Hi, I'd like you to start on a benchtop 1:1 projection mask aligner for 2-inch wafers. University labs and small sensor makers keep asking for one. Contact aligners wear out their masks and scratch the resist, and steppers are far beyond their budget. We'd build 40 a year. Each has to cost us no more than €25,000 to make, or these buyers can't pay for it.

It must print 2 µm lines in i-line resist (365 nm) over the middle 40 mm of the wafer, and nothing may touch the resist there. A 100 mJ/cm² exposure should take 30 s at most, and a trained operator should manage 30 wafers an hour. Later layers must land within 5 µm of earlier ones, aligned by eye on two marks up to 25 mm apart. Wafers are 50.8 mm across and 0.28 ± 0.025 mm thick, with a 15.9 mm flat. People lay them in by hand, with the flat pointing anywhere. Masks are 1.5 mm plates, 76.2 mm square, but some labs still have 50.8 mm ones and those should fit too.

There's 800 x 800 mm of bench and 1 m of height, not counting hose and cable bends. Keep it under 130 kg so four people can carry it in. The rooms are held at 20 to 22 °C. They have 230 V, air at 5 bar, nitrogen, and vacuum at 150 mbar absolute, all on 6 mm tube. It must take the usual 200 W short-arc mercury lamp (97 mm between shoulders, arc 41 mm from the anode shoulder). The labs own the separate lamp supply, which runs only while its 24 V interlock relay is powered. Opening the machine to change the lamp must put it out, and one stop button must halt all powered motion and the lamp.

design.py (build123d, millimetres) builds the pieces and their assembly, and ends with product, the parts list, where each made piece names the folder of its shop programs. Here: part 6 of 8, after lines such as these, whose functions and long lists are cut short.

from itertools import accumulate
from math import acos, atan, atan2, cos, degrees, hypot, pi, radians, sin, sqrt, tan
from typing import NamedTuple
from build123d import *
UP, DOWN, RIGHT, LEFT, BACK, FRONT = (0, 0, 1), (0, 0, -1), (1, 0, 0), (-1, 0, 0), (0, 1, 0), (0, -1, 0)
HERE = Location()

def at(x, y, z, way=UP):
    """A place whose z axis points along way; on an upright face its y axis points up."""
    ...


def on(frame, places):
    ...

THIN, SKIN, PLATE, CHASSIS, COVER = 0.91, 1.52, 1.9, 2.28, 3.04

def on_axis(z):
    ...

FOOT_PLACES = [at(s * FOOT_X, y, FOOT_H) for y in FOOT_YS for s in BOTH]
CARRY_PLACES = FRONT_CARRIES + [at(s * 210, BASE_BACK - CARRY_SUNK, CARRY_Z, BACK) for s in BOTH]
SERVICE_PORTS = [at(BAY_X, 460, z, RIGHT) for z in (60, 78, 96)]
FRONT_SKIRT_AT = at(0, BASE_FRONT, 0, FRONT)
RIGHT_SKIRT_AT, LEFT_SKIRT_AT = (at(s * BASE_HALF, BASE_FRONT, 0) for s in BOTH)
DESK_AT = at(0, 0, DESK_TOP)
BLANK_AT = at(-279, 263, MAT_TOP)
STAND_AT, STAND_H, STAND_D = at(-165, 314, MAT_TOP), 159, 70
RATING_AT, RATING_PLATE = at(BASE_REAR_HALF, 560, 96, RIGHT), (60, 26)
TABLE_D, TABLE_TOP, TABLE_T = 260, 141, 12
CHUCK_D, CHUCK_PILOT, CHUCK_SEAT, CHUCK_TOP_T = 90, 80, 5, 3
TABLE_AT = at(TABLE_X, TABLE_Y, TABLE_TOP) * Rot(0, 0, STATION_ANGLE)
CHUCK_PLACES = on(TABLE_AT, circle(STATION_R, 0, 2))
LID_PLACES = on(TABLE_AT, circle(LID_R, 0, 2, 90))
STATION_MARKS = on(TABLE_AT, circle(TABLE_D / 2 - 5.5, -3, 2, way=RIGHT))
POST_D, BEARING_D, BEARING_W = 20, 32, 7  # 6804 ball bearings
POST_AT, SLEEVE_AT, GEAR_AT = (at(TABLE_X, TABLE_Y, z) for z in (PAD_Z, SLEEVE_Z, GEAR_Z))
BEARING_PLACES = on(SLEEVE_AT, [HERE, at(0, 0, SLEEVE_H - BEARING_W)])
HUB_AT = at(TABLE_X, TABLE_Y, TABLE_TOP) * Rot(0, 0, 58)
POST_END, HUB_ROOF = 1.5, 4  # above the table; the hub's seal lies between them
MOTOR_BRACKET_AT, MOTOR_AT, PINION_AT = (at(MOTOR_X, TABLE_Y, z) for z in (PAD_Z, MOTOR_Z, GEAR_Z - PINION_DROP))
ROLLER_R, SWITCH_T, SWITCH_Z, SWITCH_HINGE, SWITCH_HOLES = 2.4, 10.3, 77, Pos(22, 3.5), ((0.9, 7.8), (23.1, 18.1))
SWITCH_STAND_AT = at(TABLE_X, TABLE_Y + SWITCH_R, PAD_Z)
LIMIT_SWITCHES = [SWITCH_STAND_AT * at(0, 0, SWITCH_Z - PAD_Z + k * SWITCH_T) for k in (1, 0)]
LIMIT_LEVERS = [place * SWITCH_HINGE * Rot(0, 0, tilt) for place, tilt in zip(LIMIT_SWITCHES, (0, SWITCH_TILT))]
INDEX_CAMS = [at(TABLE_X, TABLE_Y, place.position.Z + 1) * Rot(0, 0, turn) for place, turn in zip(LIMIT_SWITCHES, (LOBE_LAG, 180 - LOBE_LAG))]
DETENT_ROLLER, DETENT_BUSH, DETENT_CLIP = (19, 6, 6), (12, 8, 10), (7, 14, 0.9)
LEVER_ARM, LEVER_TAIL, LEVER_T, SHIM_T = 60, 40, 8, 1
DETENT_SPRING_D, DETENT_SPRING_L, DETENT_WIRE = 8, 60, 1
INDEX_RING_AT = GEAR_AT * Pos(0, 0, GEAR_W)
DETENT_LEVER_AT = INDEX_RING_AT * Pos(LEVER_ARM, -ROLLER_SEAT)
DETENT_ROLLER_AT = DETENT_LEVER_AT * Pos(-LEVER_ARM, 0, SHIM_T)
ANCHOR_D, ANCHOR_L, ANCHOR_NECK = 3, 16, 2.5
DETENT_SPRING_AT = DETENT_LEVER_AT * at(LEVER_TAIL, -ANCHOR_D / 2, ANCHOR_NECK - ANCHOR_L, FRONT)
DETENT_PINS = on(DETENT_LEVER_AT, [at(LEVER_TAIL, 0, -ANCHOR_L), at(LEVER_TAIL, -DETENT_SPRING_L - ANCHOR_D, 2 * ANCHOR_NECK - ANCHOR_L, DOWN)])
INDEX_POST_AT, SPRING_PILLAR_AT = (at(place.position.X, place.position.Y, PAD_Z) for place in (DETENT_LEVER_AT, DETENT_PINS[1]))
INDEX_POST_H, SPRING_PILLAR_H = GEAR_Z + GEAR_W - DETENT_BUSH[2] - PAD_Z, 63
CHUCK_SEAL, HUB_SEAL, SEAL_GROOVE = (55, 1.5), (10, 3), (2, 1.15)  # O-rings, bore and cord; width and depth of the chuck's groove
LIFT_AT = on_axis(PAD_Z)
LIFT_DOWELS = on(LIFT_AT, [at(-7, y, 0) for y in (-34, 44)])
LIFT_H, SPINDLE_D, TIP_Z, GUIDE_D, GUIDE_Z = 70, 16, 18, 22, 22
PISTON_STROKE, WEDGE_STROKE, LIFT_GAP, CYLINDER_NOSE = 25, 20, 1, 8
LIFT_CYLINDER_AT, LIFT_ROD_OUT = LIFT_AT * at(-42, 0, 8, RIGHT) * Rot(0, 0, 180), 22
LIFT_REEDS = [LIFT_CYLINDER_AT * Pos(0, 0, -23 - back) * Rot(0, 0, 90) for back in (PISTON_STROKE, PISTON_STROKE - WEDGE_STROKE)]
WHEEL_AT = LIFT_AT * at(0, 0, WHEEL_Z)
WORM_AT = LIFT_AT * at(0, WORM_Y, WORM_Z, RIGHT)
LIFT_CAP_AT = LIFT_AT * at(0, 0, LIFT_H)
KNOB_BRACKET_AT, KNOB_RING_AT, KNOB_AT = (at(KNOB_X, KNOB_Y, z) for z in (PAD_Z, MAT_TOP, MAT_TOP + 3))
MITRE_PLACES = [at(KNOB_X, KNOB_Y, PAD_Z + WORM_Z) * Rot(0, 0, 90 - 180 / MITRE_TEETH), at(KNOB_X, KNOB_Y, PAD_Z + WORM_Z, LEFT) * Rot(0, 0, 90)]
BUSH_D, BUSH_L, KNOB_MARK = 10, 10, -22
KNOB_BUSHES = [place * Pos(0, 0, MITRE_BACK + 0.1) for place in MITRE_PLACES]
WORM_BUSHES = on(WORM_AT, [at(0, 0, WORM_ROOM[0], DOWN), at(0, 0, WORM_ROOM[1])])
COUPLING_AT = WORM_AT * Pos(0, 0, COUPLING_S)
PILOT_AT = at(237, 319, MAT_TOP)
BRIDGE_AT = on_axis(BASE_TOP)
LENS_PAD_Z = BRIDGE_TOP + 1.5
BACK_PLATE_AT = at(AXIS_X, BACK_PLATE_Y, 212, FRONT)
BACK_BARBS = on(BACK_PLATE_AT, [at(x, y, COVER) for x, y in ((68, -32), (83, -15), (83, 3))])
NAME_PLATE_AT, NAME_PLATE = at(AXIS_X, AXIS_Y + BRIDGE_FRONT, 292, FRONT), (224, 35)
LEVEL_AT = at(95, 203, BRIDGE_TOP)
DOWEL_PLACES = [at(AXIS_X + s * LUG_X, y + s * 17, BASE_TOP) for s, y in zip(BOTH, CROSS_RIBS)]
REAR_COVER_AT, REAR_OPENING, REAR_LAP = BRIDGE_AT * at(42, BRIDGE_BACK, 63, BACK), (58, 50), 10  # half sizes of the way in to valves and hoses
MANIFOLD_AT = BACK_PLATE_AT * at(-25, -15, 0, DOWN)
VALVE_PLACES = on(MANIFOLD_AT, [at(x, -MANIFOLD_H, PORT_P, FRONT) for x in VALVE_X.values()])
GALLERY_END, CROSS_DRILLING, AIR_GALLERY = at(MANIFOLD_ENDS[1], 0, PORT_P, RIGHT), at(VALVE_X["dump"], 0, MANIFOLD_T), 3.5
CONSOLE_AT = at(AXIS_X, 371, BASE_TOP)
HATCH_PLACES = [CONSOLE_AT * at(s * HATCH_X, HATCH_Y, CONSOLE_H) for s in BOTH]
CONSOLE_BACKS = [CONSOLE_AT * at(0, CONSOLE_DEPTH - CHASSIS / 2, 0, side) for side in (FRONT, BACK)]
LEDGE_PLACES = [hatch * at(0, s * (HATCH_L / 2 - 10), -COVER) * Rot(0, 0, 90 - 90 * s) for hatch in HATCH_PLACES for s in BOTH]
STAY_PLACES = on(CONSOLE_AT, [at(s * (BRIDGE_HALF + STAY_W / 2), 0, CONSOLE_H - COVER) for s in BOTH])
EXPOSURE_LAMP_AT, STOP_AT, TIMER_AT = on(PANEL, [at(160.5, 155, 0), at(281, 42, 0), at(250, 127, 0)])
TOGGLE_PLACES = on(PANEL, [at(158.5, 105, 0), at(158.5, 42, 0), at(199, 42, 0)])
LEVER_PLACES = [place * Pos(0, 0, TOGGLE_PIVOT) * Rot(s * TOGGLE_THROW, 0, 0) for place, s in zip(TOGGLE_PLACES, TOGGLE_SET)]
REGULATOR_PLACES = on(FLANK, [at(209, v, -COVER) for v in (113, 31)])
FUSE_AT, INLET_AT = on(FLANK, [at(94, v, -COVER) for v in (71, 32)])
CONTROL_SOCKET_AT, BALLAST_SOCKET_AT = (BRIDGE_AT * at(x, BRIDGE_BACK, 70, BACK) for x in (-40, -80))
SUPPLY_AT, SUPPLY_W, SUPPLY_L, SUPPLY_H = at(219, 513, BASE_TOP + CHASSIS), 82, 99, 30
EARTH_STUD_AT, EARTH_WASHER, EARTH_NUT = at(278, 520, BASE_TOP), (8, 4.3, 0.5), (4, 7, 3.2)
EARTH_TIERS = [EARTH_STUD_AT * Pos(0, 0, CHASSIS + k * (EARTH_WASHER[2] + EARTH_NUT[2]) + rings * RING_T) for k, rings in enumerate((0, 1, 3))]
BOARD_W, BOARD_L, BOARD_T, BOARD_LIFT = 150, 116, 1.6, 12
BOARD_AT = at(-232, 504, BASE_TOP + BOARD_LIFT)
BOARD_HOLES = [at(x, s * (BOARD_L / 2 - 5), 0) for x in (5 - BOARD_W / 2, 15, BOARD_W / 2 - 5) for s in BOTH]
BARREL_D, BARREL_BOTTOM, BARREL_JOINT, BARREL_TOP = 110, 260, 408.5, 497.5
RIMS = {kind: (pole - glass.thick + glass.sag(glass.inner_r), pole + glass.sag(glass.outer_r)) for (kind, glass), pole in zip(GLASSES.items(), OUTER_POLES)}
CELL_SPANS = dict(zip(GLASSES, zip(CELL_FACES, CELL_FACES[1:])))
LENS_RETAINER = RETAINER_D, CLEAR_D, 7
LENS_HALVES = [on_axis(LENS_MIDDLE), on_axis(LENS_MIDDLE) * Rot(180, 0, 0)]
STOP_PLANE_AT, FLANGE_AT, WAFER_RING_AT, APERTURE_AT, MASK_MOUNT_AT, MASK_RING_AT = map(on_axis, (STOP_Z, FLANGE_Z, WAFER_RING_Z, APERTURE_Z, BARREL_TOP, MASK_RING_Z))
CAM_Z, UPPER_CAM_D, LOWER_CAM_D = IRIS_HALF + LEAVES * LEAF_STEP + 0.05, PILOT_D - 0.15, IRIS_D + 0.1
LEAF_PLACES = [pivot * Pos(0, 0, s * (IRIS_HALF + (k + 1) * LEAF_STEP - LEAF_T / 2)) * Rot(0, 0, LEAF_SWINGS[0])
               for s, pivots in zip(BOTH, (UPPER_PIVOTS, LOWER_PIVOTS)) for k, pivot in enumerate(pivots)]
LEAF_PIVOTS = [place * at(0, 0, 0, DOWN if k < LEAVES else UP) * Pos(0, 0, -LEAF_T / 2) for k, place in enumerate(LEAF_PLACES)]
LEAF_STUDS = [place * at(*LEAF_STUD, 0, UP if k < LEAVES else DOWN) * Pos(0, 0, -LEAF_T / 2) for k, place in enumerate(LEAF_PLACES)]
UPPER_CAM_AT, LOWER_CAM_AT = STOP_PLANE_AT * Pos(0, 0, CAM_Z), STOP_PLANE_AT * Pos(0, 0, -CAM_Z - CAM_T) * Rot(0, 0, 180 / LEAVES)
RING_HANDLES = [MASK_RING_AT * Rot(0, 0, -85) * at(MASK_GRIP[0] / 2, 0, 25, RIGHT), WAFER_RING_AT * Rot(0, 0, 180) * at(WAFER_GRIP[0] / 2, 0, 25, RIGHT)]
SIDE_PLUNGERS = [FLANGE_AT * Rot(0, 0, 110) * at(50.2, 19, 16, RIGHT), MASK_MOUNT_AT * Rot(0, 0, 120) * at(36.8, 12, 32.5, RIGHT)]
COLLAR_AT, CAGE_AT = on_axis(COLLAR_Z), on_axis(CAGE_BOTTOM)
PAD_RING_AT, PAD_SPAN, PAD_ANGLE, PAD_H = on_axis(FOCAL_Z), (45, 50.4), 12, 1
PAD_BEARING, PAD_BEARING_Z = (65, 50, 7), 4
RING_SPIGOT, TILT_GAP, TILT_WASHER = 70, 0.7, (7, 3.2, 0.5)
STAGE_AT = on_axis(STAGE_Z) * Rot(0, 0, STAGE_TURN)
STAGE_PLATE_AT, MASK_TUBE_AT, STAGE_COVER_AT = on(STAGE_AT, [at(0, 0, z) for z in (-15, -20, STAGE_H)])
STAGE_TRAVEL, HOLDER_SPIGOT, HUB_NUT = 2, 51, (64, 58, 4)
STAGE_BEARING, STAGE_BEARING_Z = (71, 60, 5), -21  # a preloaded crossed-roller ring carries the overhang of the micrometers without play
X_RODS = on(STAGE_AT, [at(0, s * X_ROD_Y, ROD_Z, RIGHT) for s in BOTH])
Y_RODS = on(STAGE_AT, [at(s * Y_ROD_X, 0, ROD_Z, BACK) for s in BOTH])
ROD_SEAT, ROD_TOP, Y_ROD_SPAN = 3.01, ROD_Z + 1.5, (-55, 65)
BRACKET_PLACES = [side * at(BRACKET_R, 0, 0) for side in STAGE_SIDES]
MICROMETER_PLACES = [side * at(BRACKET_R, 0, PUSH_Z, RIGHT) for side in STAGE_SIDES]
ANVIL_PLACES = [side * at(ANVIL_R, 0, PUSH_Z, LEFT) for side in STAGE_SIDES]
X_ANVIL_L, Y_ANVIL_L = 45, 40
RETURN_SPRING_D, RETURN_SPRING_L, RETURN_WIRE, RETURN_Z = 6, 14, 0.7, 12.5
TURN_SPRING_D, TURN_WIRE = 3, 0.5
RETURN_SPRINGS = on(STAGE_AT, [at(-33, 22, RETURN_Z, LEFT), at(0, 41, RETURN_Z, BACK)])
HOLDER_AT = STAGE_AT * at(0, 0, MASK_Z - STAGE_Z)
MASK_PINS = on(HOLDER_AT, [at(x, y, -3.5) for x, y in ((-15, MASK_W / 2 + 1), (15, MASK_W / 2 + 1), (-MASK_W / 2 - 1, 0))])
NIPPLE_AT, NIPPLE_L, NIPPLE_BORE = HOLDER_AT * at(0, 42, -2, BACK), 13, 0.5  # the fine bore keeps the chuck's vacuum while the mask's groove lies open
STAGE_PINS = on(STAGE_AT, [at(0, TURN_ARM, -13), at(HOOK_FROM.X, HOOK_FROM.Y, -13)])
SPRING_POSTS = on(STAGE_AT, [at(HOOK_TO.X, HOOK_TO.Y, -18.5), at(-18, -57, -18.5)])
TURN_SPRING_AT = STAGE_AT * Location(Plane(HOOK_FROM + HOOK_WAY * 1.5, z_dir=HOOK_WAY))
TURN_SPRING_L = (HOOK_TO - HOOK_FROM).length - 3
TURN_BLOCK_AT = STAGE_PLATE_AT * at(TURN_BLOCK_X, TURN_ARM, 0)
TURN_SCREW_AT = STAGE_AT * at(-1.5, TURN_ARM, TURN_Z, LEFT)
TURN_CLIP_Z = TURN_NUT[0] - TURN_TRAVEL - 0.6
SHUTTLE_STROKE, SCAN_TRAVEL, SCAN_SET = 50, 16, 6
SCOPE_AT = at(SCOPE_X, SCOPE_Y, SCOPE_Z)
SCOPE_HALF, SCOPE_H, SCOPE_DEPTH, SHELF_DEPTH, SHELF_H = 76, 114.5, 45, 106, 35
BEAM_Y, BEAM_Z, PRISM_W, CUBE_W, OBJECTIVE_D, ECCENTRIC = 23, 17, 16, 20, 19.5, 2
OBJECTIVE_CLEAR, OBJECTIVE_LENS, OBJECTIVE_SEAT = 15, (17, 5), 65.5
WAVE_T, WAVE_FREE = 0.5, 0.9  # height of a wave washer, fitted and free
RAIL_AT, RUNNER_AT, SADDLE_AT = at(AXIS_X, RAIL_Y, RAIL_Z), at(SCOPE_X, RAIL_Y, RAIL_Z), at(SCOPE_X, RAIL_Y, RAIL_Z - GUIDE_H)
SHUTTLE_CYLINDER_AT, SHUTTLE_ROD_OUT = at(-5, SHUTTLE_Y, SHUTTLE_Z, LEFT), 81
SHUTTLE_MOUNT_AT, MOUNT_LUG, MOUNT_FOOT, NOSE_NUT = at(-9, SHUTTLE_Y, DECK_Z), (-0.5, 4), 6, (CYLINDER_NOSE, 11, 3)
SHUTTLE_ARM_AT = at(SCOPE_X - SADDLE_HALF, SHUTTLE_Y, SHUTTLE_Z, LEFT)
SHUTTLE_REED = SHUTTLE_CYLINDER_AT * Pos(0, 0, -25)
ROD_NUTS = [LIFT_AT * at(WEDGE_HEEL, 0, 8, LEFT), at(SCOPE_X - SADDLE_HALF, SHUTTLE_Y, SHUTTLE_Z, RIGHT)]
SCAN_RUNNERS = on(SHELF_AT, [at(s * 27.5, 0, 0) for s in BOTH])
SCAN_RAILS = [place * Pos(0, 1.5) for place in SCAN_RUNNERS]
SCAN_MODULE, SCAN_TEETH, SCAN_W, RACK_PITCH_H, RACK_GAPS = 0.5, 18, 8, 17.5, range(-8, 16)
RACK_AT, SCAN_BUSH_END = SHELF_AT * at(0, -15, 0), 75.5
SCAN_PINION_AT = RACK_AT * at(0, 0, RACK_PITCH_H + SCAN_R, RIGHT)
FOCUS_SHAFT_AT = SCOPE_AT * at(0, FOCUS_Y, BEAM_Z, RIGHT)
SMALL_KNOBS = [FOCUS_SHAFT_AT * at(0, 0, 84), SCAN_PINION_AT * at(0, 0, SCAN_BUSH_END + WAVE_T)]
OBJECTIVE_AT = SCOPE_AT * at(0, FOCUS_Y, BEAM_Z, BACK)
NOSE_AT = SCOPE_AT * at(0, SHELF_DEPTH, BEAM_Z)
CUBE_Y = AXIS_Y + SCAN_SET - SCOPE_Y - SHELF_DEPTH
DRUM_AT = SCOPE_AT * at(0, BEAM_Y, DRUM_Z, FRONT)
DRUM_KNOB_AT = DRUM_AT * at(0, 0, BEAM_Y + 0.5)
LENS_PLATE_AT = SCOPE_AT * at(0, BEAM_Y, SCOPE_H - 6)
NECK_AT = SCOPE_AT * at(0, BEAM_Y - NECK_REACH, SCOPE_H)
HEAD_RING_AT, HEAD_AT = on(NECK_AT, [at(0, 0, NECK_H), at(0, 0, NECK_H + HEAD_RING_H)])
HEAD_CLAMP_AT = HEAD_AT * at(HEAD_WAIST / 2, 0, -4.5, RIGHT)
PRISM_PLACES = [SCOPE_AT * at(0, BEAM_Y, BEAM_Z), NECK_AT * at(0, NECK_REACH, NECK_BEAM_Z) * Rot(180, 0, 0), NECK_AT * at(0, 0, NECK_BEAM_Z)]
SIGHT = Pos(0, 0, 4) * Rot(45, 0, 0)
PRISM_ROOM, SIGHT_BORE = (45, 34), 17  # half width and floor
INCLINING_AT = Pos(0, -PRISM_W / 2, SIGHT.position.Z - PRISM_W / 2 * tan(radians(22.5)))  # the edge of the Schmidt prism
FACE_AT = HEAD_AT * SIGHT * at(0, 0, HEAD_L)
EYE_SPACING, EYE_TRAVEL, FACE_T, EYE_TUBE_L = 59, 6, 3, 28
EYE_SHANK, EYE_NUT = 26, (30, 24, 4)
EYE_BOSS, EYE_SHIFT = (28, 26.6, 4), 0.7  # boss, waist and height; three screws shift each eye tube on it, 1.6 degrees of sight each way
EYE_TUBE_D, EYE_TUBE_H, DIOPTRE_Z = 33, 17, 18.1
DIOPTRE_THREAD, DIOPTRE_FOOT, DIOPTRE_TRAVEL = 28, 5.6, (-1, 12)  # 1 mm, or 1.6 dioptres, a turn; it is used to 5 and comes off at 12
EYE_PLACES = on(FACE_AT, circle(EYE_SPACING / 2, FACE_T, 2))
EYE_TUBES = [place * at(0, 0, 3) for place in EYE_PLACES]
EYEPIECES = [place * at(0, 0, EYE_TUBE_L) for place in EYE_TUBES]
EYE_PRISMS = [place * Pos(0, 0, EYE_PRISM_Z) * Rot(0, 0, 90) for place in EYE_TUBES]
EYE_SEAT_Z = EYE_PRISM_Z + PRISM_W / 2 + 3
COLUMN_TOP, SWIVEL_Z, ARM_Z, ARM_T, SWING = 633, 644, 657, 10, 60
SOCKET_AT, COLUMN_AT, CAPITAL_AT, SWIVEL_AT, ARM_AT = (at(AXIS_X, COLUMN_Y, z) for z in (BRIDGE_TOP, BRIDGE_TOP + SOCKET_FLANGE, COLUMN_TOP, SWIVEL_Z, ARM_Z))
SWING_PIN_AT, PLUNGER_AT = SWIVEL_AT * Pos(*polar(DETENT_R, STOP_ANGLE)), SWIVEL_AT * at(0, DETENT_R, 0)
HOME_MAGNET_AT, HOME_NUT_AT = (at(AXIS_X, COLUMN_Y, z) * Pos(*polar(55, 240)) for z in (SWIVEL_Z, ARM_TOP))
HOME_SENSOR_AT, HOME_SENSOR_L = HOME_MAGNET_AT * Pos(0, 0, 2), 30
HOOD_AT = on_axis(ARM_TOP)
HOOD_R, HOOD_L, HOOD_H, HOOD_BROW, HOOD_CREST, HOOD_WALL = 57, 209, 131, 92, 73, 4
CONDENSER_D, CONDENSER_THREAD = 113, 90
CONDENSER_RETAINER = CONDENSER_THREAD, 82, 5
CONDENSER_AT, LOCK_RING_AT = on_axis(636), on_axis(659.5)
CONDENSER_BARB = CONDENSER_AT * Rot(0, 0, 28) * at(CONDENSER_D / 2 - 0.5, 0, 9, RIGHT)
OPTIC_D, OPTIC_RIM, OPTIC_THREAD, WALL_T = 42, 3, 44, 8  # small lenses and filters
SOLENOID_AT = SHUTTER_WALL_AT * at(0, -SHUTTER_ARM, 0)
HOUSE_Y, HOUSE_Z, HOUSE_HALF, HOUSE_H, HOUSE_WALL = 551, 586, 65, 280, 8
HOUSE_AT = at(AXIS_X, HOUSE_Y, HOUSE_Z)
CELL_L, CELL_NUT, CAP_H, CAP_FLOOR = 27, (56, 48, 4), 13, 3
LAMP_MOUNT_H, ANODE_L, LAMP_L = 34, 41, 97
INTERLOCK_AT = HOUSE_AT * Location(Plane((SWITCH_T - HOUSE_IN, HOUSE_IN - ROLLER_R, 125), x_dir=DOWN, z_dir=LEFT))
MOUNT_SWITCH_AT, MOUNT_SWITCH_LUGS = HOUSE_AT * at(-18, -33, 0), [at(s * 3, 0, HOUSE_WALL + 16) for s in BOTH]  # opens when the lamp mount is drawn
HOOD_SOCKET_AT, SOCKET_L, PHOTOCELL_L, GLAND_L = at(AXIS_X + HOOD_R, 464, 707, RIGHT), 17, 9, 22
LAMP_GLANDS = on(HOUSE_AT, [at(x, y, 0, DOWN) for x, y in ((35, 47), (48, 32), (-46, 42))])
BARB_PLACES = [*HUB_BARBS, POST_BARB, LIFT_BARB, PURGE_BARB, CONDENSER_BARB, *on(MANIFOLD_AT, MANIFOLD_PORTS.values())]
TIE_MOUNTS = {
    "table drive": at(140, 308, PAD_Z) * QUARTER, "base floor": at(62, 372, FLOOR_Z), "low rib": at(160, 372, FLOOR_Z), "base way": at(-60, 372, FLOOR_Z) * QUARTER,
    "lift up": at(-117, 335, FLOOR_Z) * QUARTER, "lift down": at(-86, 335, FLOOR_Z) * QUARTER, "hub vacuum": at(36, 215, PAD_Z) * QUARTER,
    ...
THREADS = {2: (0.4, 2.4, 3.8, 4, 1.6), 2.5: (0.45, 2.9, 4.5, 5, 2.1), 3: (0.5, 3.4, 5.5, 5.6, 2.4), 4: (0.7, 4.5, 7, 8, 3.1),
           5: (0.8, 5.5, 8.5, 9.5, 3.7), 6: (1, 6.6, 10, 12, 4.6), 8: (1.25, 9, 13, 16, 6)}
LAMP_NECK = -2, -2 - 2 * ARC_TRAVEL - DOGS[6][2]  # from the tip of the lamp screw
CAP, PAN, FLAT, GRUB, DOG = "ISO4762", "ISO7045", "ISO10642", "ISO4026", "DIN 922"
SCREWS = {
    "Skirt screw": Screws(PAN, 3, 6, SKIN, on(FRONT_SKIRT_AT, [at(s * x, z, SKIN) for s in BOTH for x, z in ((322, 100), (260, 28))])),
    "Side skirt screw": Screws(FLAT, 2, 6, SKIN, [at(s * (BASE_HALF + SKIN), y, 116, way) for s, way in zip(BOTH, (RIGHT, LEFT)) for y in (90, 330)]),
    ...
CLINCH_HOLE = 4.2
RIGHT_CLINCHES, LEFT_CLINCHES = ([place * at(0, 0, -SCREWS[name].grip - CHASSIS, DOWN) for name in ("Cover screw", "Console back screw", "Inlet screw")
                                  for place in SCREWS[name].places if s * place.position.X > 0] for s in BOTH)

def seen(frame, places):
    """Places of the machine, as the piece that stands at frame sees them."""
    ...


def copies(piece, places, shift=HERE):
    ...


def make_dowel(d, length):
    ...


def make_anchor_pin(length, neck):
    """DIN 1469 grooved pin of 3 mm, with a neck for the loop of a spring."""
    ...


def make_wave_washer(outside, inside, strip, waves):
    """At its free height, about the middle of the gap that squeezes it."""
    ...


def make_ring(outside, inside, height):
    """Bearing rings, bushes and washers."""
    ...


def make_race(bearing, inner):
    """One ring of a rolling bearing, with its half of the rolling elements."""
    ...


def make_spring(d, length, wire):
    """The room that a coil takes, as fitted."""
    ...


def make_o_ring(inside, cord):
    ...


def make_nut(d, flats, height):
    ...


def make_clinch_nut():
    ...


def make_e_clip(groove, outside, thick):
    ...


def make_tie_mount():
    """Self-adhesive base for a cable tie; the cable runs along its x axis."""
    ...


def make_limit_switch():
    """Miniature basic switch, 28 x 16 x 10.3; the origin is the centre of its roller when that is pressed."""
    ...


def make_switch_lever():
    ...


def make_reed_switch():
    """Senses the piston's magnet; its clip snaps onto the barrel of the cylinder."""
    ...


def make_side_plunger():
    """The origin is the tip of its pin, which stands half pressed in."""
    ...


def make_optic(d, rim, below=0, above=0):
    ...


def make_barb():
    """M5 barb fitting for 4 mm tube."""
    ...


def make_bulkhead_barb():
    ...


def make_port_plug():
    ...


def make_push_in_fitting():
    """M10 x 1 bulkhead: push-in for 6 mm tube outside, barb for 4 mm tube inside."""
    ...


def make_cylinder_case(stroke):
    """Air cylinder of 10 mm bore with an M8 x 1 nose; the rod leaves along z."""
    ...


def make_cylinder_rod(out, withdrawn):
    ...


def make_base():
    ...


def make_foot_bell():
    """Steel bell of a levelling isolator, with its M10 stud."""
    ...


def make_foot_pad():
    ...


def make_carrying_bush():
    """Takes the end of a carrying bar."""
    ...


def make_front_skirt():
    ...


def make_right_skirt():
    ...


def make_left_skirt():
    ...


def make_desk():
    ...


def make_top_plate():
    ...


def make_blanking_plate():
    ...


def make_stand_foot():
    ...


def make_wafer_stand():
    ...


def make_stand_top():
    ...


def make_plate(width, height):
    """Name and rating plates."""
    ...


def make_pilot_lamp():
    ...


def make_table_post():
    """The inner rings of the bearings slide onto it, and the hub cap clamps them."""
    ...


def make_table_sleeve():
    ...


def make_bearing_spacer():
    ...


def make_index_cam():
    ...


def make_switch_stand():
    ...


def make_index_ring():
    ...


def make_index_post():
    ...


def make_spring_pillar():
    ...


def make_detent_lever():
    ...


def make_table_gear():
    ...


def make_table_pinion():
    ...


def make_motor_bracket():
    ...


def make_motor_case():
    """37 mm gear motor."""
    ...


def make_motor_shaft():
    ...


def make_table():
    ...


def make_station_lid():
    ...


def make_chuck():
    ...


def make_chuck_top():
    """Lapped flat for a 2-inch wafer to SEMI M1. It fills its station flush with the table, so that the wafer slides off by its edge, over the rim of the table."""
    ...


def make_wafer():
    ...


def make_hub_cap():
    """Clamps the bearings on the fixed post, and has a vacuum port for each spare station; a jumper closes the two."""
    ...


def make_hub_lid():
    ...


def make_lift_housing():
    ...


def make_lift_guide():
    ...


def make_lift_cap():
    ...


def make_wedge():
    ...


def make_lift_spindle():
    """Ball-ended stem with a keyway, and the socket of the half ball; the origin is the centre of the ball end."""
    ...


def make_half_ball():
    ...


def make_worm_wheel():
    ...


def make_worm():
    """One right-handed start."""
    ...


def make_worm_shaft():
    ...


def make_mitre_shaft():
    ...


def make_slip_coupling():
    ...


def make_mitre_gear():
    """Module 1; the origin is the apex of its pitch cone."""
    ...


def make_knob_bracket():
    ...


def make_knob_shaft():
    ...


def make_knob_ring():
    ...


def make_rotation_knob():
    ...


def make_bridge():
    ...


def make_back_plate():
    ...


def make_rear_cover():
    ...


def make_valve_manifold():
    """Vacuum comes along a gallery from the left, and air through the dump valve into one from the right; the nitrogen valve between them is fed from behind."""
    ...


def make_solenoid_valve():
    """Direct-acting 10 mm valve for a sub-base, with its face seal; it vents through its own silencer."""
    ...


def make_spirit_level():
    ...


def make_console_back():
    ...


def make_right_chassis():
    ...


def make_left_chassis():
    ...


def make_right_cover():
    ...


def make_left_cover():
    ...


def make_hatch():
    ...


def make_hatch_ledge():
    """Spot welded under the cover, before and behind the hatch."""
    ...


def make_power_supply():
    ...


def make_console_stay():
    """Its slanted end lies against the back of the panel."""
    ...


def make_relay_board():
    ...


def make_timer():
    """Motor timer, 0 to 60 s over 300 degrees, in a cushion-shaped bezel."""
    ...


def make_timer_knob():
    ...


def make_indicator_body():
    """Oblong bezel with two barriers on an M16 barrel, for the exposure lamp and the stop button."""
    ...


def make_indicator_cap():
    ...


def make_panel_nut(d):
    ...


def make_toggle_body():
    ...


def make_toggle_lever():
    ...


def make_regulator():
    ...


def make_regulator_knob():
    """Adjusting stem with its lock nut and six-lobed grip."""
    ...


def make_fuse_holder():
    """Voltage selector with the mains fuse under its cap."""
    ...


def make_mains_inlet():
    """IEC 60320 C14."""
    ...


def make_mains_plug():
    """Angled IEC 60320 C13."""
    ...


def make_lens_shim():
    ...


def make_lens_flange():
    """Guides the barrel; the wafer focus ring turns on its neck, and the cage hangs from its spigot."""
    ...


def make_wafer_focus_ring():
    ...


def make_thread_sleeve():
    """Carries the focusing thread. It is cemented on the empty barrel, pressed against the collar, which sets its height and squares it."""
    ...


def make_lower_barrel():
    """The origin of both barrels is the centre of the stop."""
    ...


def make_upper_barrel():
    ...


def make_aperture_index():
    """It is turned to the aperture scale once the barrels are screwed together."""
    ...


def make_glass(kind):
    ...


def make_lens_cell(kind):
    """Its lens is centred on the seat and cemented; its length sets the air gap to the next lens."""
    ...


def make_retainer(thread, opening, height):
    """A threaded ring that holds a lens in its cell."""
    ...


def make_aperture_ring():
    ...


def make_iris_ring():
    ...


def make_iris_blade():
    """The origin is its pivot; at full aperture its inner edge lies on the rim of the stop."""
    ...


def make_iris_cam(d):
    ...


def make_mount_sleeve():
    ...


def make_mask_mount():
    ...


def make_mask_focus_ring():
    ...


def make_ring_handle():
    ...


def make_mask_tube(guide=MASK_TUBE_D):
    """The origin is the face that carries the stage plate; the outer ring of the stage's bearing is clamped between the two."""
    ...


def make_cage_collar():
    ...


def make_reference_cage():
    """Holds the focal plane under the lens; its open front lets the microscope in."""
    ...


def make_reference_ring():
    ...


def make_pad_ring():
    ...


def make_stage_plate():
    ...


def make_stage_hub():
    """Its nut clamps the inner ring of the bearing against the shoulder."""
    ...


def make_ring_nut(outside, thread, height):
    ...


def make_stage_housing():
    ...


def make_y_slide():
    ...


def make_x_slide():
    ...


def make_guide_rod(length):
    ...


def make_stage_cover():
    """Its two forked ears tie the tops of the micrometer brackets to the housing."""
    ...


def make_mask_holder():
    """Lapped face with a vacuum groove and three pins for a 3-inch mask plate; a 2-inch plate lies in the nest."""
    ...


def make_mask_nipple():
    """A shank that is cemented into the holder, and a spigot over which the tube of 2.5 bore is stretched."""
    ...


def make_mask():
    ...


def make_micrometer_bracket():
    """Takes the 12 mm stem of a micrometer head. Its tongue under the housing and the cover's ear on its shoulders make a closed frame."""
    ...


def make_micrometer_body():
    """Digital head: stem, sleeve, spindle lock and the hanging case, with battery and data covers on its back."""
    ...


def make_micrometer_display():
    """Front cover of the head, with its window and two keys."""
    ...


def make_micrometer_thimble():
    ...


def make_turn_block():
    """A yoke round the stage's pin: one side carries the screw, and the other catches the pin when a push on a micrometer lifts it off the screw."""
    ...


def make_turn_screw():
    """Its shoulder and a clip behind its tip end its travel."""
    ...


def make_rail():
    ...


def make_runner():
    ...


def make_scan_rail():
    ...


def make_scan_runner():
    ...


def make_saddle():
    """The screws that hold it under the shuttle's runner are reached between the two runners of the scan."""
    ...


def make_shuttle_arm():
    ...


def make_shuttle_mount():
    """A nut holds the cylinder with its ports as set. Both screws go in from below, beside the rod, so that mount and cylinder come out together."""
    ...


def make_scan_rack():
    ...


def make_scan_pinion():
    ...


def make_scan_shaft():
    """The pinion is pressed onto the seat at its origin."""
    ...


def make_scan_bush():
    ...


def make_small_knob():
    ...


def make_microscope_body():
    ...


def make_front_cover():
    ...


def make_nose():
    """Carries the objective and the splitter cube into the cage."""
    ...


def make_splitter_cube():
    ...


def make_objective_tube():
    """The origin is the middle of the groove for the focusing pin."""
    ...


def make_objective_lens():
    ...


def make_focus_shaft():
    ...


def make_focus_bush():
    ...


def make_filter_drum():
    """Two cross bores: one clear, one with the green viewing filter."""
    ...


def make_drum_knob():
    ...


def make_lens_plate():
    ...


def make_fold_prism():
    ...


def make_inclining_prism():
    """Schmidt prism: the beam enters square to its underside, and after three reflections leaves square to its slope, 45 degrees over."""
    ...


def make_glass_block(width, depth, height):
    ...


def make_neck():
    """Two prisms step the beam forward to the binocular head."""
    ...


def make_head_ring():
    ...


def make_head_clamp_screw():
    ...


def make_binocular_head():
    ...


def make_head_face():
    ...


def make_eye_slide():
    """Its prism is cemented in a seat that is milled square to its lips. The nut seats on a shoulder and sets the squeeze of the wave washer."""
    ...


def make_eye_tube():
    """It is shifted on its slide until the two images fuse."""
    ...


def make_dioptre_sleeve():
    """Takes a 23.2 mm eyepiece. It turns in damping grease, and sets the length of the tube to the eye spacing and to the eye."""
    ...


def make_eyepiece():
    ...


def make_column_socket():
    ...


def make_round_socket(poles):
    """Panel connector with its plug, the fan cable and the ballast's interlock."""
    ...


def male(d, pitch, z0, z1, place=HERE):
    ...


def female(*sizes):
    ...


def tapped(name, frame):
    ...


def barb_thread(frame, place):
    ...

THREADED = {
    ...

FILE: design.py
    "Eye slide": [male(EYE_NUT[1], 0.75, -FACE_T - WAVE_T - 1.2, EYE_SEAT_Z)],
    "Eye tube": [female(DIOPTRE_THREAD, 1, EYE_TUBE_H, EYE_BOSS[2] + 0.3)],
    "Dioptre sleeve": [male(DIOPTRE_THREAD, 1, DIOPTRE_FOOT, DIOPTRE_Z - 1.5)],
    "Eye nut": [female(EYE_NUT[1], 0.75, 0, EYE_NUT[2])],
    "Column capital": [male(64, 0.75, 9.15, 12.5, *seen(CAPITAL_AT, SWIVEL_AT)),
                       female(6, 1, 0, COLUMN_TOP - SWIVEL_Z, *seen(CAPITAL_AT, PLUNGER_AT))],
    "Swivel nut": [female(64, 0.75, 0, 4.5)],
    "Ball plunger": [male(6, 1, -11, -0.1)],
    "Home sensor": [male(6, 1, 0, HOME_SENSOR_L)],
    "Arm": [female(6, 1, 0, -ARM_T, *seen(ARM_AT, HOME_NUT_AT))],
    "Hood": [female(16, 1, 0, -HOOD_WALL, *seen(HOOD_AT, HOOD_SOCKET_AT))],
    **{name: [male(16, 1, 0, -10)] for name in ("Hood socket", "Control socket", "Ballast socket")},
    "Shutter solenoid case": tapped("Solenoid screw", SOLENOID_AT),
    "Mirror mount": [male(CONDENSER_THREAD, 1, -2, -17)],
    "Condenser lock ring": [female(CONDENSER_THREAD, 1, 0, 7)],
    "Condenser cell": [female(CONDENSER_THREAD, 1, 23.5, 8.6), barb_thread(CONDENSER_AT, CONDENSER_BARB)],
    "Condenser retainer": [male(CONDENSER_THREAD, 1, 0, CONDENSER_RETAINER[2])],
    **{name: [female(OPTIC_THREAD, 0.5, 0, -OPTIC_RIM)] for name in ("Shutter wall", "Lamp bracket")},
    "Optic cell": [female(OPTIC_THREAD, 0.5, 0, -OPTIC_RIM), male(CELL_NUT[1], 0.75, 1, -CELL_NUT[2] - 0.5, at(0, 0, -CELL_L - HOUSE_WALL))],
    "Cell nut": [female(CELL_NUT[1], 0.75, 0, CELL_NUT[2])],
    "Optic retainer": [male(OPTIC_THREAD, 0.5, 0, OPTIC_RIM)],
    "House floor": [*[female(12, 1.5, 0, -HOUSE_WALL, place) for place in seen(HOUSE_AT, LAMP_GLANDS)], female(10, 1, HOUSE_WALL, 0, *seen(HOUSE_AT, MOUNT_SWITCH_AT))],
    "Mount switch": [male(10, 1, HOUSE_WALL, 1)],
    "Lamp mount": [female(24, 1, -LAMP_MOUNT_H, -16)],
    "Lamp screw": [male(24, 1, -20, LAMP_NECK[1])],
    "Lamp stem": [female(5, 0.8, 0, -9.5)],
    "Standoff": [male(5, 0.8, 0, -8), male(5, 0.8, 40, 46)],
    "Mercury lamp": [male(4.17, 0.794, 0, -7), male(4.17, 0.794, LAMP_L, LAMP_L + 7)],
    "Lamp nut": [female(4.17, 0.794, 0, 4)],
    "Lamp socket": [female(5, 0.8, 0, 8), female(4.17, 0.794, 17, 8)],
    **{name: [male(screws.d, THREADS[screws.d][0], 0, screws.point - screws.length)] for name, screws in SCREWS.items() if screws.standard == DOG},
}

if __name__ == "__main__":
    assembly = Compound(children=[
        HERE * make_base(),  # Base-1
        *copies(make_foot_bell(), FOOT_PLACES),  # Foot bell
        *copies(make_foot_pad(), FOOT_PLACES),  # Foot pad
        *copies(make_carrying_bush(), CARRY_PLACES),  # Carrying bush
        *copies(make_push_in_fitting(), SERVICE_PORTS),  # Service fitting
        RATING_AT * make_plate(*RATING_PLATE),  # Rating plate-1
        FRONT_SKIRT_AT * make_front_skirt(),  # Front skirt-1
        RIGHT_SKIRT_AT * make_right_skirt(),  # Right skirt-1
        LEFT_SKIRT_AT * make_left_skirt(),  # Left skirt-1
        DESK_AT * make_desk(),  # Desk-1
        DESK_AT * make_top_plate(),  # Top plate-1
        BLANK_AT * make_blanking_plate(),  # Blanking plate-1
        STAND_AT * make_stand_foot(),  # Stand foot-1
        STAND_AT * make_wafer_stand(),  # Wafer stand-1
        STAND_AT * Pos(0, 0, STAND_H) * make_stand_top(),  # Stand top-1
        PILOT_AT * make_pilot_lamp(),  # Pilot lamp-1

        POST_AT * make_table_post(),  # Table post-1
        *copies(make_ring(23.8, POST_D, BEARING_W), BEARING_PLACES),  # Bearing inner ring
        *copies(make_ring(BEARING_D, 24.2, BEARING_W), BEARING_PLACES),  # Bearing outer ring
        SLEEVE_AT * make_table_sleeve(),  # Table sleeve-1
        SLEEVE_AT * make_bearing_spacer(),  # Bearing spacer-1
        *copies(make_index_cam(), INDEX_CAMS),  # Index cam
        SWITCH_STAND_AT * make_switch_stand(),  # Switch stand-1
        *copies(make_limit_switch(), [*LIMIT_SWITCHES, INTERLOCK_AT]),  # Limit switch
        *copies(make_switch_lever(), [*LIMIT_LEVERS, INTERLOCK_AT * SWITCH_HINGE]),  # Switch lever
        INDEX_POST_AT * make_index_post(),  # Index post-1
        INDEX_RING_AT * make_index_ring(),  # Index ring-1
        DETENT_LEVER_AT * make_detent_lever(),  # Detent lever-1
        INDEX_POST_AT * Pos(0, 0, INDEX_POST_H) * make_ring(*DETENT_BUSH),  # Detent bush-1
        DETENT_LEVER_AT * Pos(0, 0, 0.1) * make_e_clip(*DETENT_CLIP),  # Detent clip-1
        DETENT_ROLLER_AT * Pos(0, 0, -SHIM_T) * make_ring(10, 6.1, SHIM_T),  # Roller shim-1
        DETENT_ROLLER_AT * make_ring(*DETENT_ROLLER),  # Detent roller-1
        SPRING_PILLAR_AT * make_spring_pillar(),  # Spring pillar-1
        *copies(make_anchor_pin(ANCHOR_L, ANCHOR_NECK), DETENT_PINS),  # Detent pin
        DETENT_SPRING_AT * make_spring(DETENT_SPRING_D, DETENT_SPRING_L, DETENT_WIRE),  # Detent spring-1
        GEAR_AT * make_table_gear(),  # Table gear-1
        PINION_AT * make_table_pinion(),  # Table pinion-1
        MOTOR_BRACKET_AT * make_motor_bracket(),  # Motor bracket-1
        MOTOR_AT * make_motor_case(),  # Table motor case-1
        MOTOR_AT * make_motor_shaft(),  # Table motor shaft-1
        TABLE_AT * make_table(),  # Table-1
        *copies(make_station_lid(), LID_PLACES),  # Station lid
        *copies(make_dowel(2, 6), STATION_MARKS),  # Station mark
        *copies(make_chuck(), CHUCK_PLACES),  # Chuck
        *copies(make_o_ring(*CHUCK_SEAL), CHUCK_PLACES, Pos(0, 0, -CHUCK_TOP_T - SEAL_GROOVE[1] / 2)),  # Chuck seal
        *copies(make_chuck_top(), CHUCK_PLACES),  # Chuck top
        CHUCK_PLACES[1] * make_wafer(),  # Wafer-1
        HUB_AT * make_hub_cap(),  # Hub cap-1
        HUB_AT * make_hub_lid(),  # Hub lid-1
        HUB_AT * Pos(0, 0, (POST_END + HUB_ROOF) / 2) * make_o_ring(*HUB_SEAL),  # Hub seal-1
        *copies(make_barb(), BARB_PLACES),  # Barb

        LIFT_AT * make_lift_housing(),  # Lift housing-1
        LIFT_AT * Pos(0, 0, GUIDE_Z) * make_lift_guide(),  # Lift guide-1
        LIFT_CAP_AT * make_lift_cap(),  # Lift cap-1
        LIFT_AT * make_wedge(),  # Wedge-1
        LIFT_CYLINDER_AT * make_cylinder_case(PISTON_STROKE),  # Lift cylinder case-1
        LIFT_CYLINDER_AT * make_cylinder_rod(LIFT_ROD_OUT, PISTON_STROKE),  # Lift cylinder rod-1
        *copies(make_nut(4, 7, 2), ROD_NUTS),  # Rod nut
        SHUTTLE_CYLINDER_AT * Pos(0, 0, MOUNT_LUG[1] - MOUNT_LUG[0]) * make_nut(*NOSE_NUT),  # Nose nut-1
        *copies(make_reed_switch(), [*LIFT_REEDS, SHUTTLE_REED]),  # Reed switch
        LIFT_AT * Pos(0, 0, TIP_Z) * make_lift_spindle(),  # Lift spindle-1
        on_axis(TABLE_TOP) * make_half_ball(),  # Half ball-1
        WHEEL_AT * make_worm_wheel(),  # Worm wheel-1
        WORM_AT * make_worm(),  # Worm-1
        WORM_AT * make_worm_shaft(),  # Worm shaft-1
        *copies(make_ring(BUSH_D, 6, BUSH_L), WORM_BUSHES + KNOB_BUSHES),  # Drive bush
        COUPLING_AT * make_slip_coupling(),  # Slip coupling-1
        COUPLING_AT * make_mitre_shaft(),  # Mitre shaft-1
        *copies(make_mitre_gear(), MITRE_PLACES),  # Mitre gear
        KNOB_BRACKET_AT * make_knob_bracket(),  # Knob bracket-1
        MITRE_PLACES[0] * make_knob_shaft(),  # Knob shaft-1
        KNOB_RING_AT * make_knob_ring(),  # Knob ring-1
        KNOB_AT * make_rotation_knob(),  # Rotation knob-1

        BRIDGE_AT * make_bridge(),  # Bridge-1
        *copies(make_dowel(6, 20), DOWEL_PLACES + LIFT_DOWELS, Pos(0, 0, -11)),  # Base dowel
        BACK_PLATE_AT * make_back_plate(),  # Back plate-1
        *copies(make_bulkhead_barb(), BACK_BARBS),  # Bulkhead barb

        MANIFOLD_AT * make_valve_manifold(),  # Valve manifold-1
        *copies(make_solenoid_valve(), VALVE_PLACES[:-1]),  # Solenoid valve
        VALVE_PLACES[-1] * make_solenoid_valve(),  # Dump valve-1
        *copies(make_port_plug(), on(MANIFOLD_AT, [GALLERY_END, CROSS_DRILLING])),  # Port plug
        REAR_COVER_AT * make_rear_cover(),  # Rear cover-1
        *copies(make_tie_mount(), TIE_MOUNTS.values()),  # Tie mount
        NAME_PLATE_AT * make_plate(*NAME_PLATE),  # Name plate-1
        CONTROL_SOCKET_AT * make_round_socket(4),  # Control socket-1
        BALLAST_SOCKET_AT * make_round_socket(2),  # Ballast socket-1
        LEVEL_AT * make_spirit_level(),  # Spirit level-1

        CONSOLE_AT * make_right_chassis(),  # Right chassis-1
        CONSOLE_AT * make_left_chassis(),  # Left chassis-1
        *copies(make_clinch_nut(), RIGHT_CLINCHES + LEFT_CLINCHES),  # Clinch nut
        *copies(make_console_back(), CONSOLE_BACKS),  # Console back
        CONSOLE_AT * make_right_cover(),  # Right cover-1
        CONSOLE_AT * make_left_cover(),  # Left cover-1
        *copies(make_hatch(), HATCH_PLACES),  # Hatch
        *copies(make_hatch_ledge(), LEDGE_PLACES),  # Hatch ledge
        *copies(make_console_stay(), STAY_PLACES),  # Console stay
        SUPPLY_AT * make_power_supply(),  # Power supply-1
        *copies(make_ring(*EARTH_WASHER), EARTH_TIERS),  # Earth washer
        *copies(make_nut(*EARTH_NUT), EARTH_TIERS, Pos(0, 0, EARTH_WASHER[2])),  # Earth nut
        *copies(make_ring(CLINCH_HOLE, 3, BOARD_LIFT), on(BOARD_AT, BOARD_HOLES), Pos(0, 0, -BOARD_LIFT)),  # Board standoff
        BOARD_AT * make_relay_board(),  # Relay board-1
        TIMER_AT * make_timer(),  # Timer-1
        TIMER_AT * make_timer_knob(),  # Timer knob-1
        EXPOSURE_LAMP_AT * make_indicator_body(),  # Exposure lamp-1
        EXPOSURE_LAMP_AT * make_indicator_cap(),  # Exposure lamp lens-1
        STOP_AT * make_indicator_body(),  # Stop switch-1
        STOP_AT * make_indicator_cap(),  # Stop button-1
        *copies(make_toggle_body(), TOGGLE_PLACES),  # Toggle switch
        *copies(make_toggle_lever(), LEVER_PLACES),  # Toggle lever
        *copies(make_panel_nut(12), TOGGLE_PLACES),  # Toggle nut
        *copies(make_regulator(), REGULATOR_PLACES),  # Regulator
        *copies(make_regulator_knob(), REGULATOR_PLACES),  # Regulator knob
        FUSE_AT * make_fuse_holder(),  # Fuse holder-1
        *copies(make_panel_nut(16), [EXPOSURE_LAMP_AT, STOP_AT, FUSE_AT], at(0, 0, -CHASSIS, DOWN)),  # Panel nut
        *copies(make_panel_nut(16), REGULATOR_PLACES),  # Panel nut
        INLET_AT * make_mains_inlet(),  # Mains inlet-1
        INLET_AT * make_mains_plug(),  # Mains plug-1

        on_axis(LENS_PAD_Z) * make_lens_shim(),  # Lens shim-1
        FLANGE_AT * make_lens_flange(),  # Lens flange-1
        WAFER_RING_AT * make_wafer_focus_ring(),  # Wafer focus ring-1
        APERTURE_AT * make_thread_sleeve(),  # Thread sleeve-1
        STOP_PLANE_AT * make_lower_barrel(),  # Lower barrel-1
        STOP_PLANE_AT * make_upper_barrel(),  # Upper barrel-1
        *copies(make_glass("inner fluorite"), LENS_HALVES, Pos(0, 0, RIMS["inner fluorite"][0])),  # Inner fluorite lens
        *copies(make_glass("outer fluorite"), LENS_HALVES, Pos(0, 0, RIMS["outer fluorite"][0])),  # Outer fluorite lens
        *copies(make_glass("light flint"), LENS_HALVES, Pos(0, 0, RIMS["light flint"][0])),  # Light flint lens
        *copies(make_glass("crown"), LENS_HALVES, Pos(0, 0, RIMS["crown"][0])),  # Crown lens
        *copies(make_glass("field"), LENS_HALVES, Pos(0, 0, RIMS["field"][0])),  # Field lens
        *copies(make_lens_cell("inner fluorite"), LENS_HALVES, Pos(0, 0, CELL_SPANS["inner fluorite"][0])),  # Inner fluorite cell
        *copies(make_lens_cell("outer fluorite"), LENS_HALVES, Pos(0, 0, CELL_SPANS["outer fluorite"][0])),  # Outer fluorite cell
        *copies(make_lens_cell("light flint"), LENS_HALVES, Pos(0, 0, CELL_SPANS["light flint"][0])),  # Light flint cell
        *copies(make_lens_cell("crown"), LENS_HALVES, Pos(0, 0, CELL_SPANS["crown"][0])),  # Crown cell
        *copies(make_retainer(*LENS_RETAINER), LENS_HALVES, Pos(0, 0, RIMS["field"][1])),  # Lens retainer
        APERTURE_AT * make_aperture_ring(),  # Aperture ring-1
        on_axis(BARREL_JOINT) * make_aperture_index(),  # Aperture index-1
        STOP_PLANE_AT * make_iris_ring(),  # Iris ring-1
        *copies(make_dowel(2, 6), LEAF_PIVOTS),  # Iris pivot
        *copies(make_iris_blade(), LEAF_PLACES),  # Iris blade
        *copies(make_dowel(2, 3), LEAF_STUDS),  # Iris stud
        UPPER_CAM_AT * make_iris_cam(UPPER_CAM_D),  # Upper iris cam-1
        LOWER_CAM_AT * make_iris_cam(LOWER_CAM_D),  # Lower iris cam-1
        MASK_MOUNT_AT * make_mask_mount(),  # Mask mount-1
        MASK_MOUNT_AT * make_mount_sleeve(),  # Mount sleeve-1
        *copies(make_side_plunger(), SIDE_PLUNGERS),  # Side plunger
        MASK_RING_AT * make_mask_focus_ring(),  # Mask focus ring-1
        *copies(make_ring_handle(), RING_HANDLES),  # Ring handle
        MASK_TUBE_AT * make_mask_tube(),  # Mask tube-1
        COLLAR_AT * make_cage_collar(),  # Cage collar-1
        CAGE_AT * make_reference_cage(),  # Reference cage-1
        CAGE_AT * make_reference_ring(),  # Reference ring-1
        *copies(make_ring(*TILT_WASHER), SCREWS["Tilt screw"].places, Pos(0, 0, -SCREWS["Tilt screw"].grip)),  # Tilt washer
        PAD_RING_AT * make_pad_ring(),  # Pad ring-1
        PAD_RING_AT * Pos(0, 0, PAD_BEARING_Z) * make_race(PAD_BEARING, inner=True),  # Pad bearing inner ring-1
        PAD_RING_AT * Pos(0, 0, PAD_BEARING_Z) * make_race(PAD_BEARING, inner=False),  # Pad bearing outer ring-1

        STAGE_PLATE_AT * make_stage_plate(),  # Stage plate-1
        STAGE_AT * make_stage_hub(),  # Stage hub-1
        STAGE_AT * Pos(0, 0, STAGE_BEARING_Z) * make_race(STAGE_BEARING, inner=True),  # Stage bearing inner ring-1
        STAGE_AT * Pos(0, 0, STAGE_BEARING_Z) * make_race(STAGE_BEARING, inner=False),  # Stage bearing outer ring-1
        STAGE_AT * at(0, 0, STAGE_BEARING_Z, DOWN) * make_ring_nut(*HUB_NUT),  # Hub nut-1
        STAGE_AT * make_stage_housing(),  # Stage housing-1
        STAGE_AT * make_y_slide(),  # Y slide-1
        STAGE_AT * make_x_slide(),  # X slide-1
        *copies(make_guide_rod(Y_ROD_SPAN[1] - Y_ROD_SPAN[0]), Y_RODS, Pos(0, 0, sum(Y_ROD_SPAN) / 2)),  # Y rod
        *copies(make_guide_rod(84), X_RODS),  # X rod
        ANVIL_PLACES[0] * make_dowel(4, X_ANVIL_L),  # X anvil-1
        ANVIL_PLACES[1] * make_dowel(4, Y_ANVIL_L),  # Y anvil-1
        *copies(make_spring(RETURN_SPRING_D, RETURN_SPRING_L, RETURN_WIRE), RETURN_SPRINGS),  # Return spring
        STAGE_COVER_AT * make_stage_cover(),  # Stage cover-1
        HOLDER_AT * make_mask_holder(),  # Mask holder-1
        *copies(make_dowel(2, 5), MASK_PINS),  # Mask pin
        NIPPLE_AT * make_mask_nipple(),  # Mask nipple-1
        HOLDER_AT * make_mask(),  # Mask-1
        *copies(make_micrometer_bracket(), BRACKET_PLACES),  # Micrometer bracket
        *copies(make_micrometer_body(), MICROMETER_PLACES),  # Micrometer body
        *copies(make_micrometer_display(), MICROMETER_PLACES),  # Micrometer display
        *copies(make_micrometer_thimble(), MICROMETER_PLACES),  # Micrometer thimble
        *copies(make_anchor_pin(ANCHOR_L, ANCHOR_NECK), STAGE_PINS),  # Stage pin
        *copies(make_anchor_pin(10, 8), SPRING_POSTS),  # Spring post
        TURN_SPRING_AT * make_spring(TURN_SPRING_D, TURN_SPRING_L, TURN_WIRE),  # Turn spring-1
        TURN_BLOCK_AT * make_turn_block(),  # Turn block-1
        TURN_SCREW_AT * make_turn_screw(),  # Turn screw-1
        TURN_SCREW_AT * Pos(0, 0, TURN_CLIP_Z) * make_e_clip(3.2, 7, 0.6),  # Turn clip-1

        RAIL_AT * make_rail(),  # Shuttle rail-1
        RUNNER_AT * make_runner(),  # Shuttle runner-1
        SADDLE_AT * make_saddle(),  # Saddle-1
        *copies(make_scan_runner(), SCAN_RUNNERS),  # Scan runner
        SHUTTLE_ARM_AT * make_shuttle_arm(),  # Shuttle arm-1
        SHUTTLE_MOUNT_AT * make_shuttle_mount(),  # Shuttle mount-1
        SHUTTLE_CYLINDER_AT * make_cylinder_case(SHUTTLE_STROKE),  # Shuttle cylinder case-1
        SHUTTLE_CYLINDER_AT * make_cylinder_rod(SHUTTLE_ROD_OUT, 0),  # Shuttle cylinder rod-1
        *copies(make_scan_rail(), SCAN_RAILS),  # Scan rail
        RACK_AT * make_scan_rack(),  # Scan rack-1
        SCAN_PINION_AT * Pos(0, 0, -SCAN_W / 2) * Rot(0, 0, -90) * make_scan_pinion(),  # Scan pinion-1
        SCAN_PINION_AT * make_scan_shaft(),  # Scan shaft-1
        SCAN_PINION_AT * make_scan_bush(),  # Scan bush-1
        SCAN_PINION_AT * Pos(0, 0, SCAN_BUSH_END) * make_wave_washer(10, 5.3, 0.1, 3),  # Scan washer-1
        *copies(make_small_knob(), SMALL_KNOBS),  # Small knob
        SCOPE_AT * make_microscope_body(),  # Microscope body-1
        SCOPE_AT * make_front_cover(),  # Front cover-1
        NOSE_AT * make_nose(),  # Nose-1
        NOSE_AT * Pos(0, CUBE_Y, 0) * make_splitter_cube(),  # Splitter cube-1
        OBJECTIVE_AT * make_objective_tube(),  # Objective tube-1
        OBJECTIVE_AT * Pos(0, 0, OBJECTIVE_SEAT) * make_objective_lens(),  # Objective lens-1
        FOCUS_SHAFT_AT * make_focus_shaft(),  # Focus shaft-1
        FOCUS_SHAFT_AT * Pos(0, 0, SCOPE_HALF) * make_focus_bush(),  # Focus bush-1
        DRUM_AT * make_filter_drum(),  # Filter drum-1
        DRUM_AT * at(9, 0, 0, RIGHT) * make_optic(17, 2),  # Viewing filter-1
        DRUM_AT * Pos(0, 0, -16) * make_wave_washer(12, 6.4, 0.1, 3),  # Drum washer-1
        DRUM_KNOB_AT * make_drum_knob(),  # Drum knob-1
        LENS_PLATE_AT * make_lens_plate(),  # Lens plate-1
        LENS_PLATE_AT * Pos(0, 0, -4) * make_optic(20, 4, 0.3),  # Tube lens-1
        *copies(make_fold_prism(), PRISM_PLACES + EYE_PRISMS),  # Fold prism
        NECK_AT * make_neck(),  # Neck-1
        HEAD_RING_AT * make_head_ring(),  # Head ring-1
        HEAD_CLAMP_AT * make_head_clamp_screw(),  # Head clamp screw-1
        HEAD_AT * make_binocular_head(),  # Binocular head-1
        HEAD_AT * INCLINING_AT * make_inclining_prism(),  # Inclining prism-1
        HEAD_AT * SIGHT * Pos(0, 0, PRISM_ROOM[1]) * make_glass_block(CUBE_W, CUBE_W, CUBE_W),  # Binocular prism-1
        FACE_AT * make_head_face(),  # Head face-1
        *copies(make_eye_slide(), EYE_PLACES),  # Eye slide
        *copies(make_eye_tube(), EYE_TUBES),  # Eye tube
        *copies(make_dioptre_sleeve(), EYE_TUBES),  # Dioptre sleeve
        *copies(make_wave_washer(EYE_NUT[0], EYE_SHANK + 0.3, 0.3, 4), EYE_PLACES, at(0, 0, -FACE_T, DOWN)),  # Eye washer
        *copies(make_ring_nut(*EYE_NUT), EYE_PLACES, at(0, 0, -FACE_T - WAVE_T, DOWN)),  # Eye nut
        *copies(make_eyepiece(), EYEPIECES),  # Eyepiece
        *copies(make_optic(19, 4, 2, 1), EYEPIECES, Pos(0, 0, 23)),  # Eye lens

        SOCKET_AT * make_column_socket(),  # Column socket-1
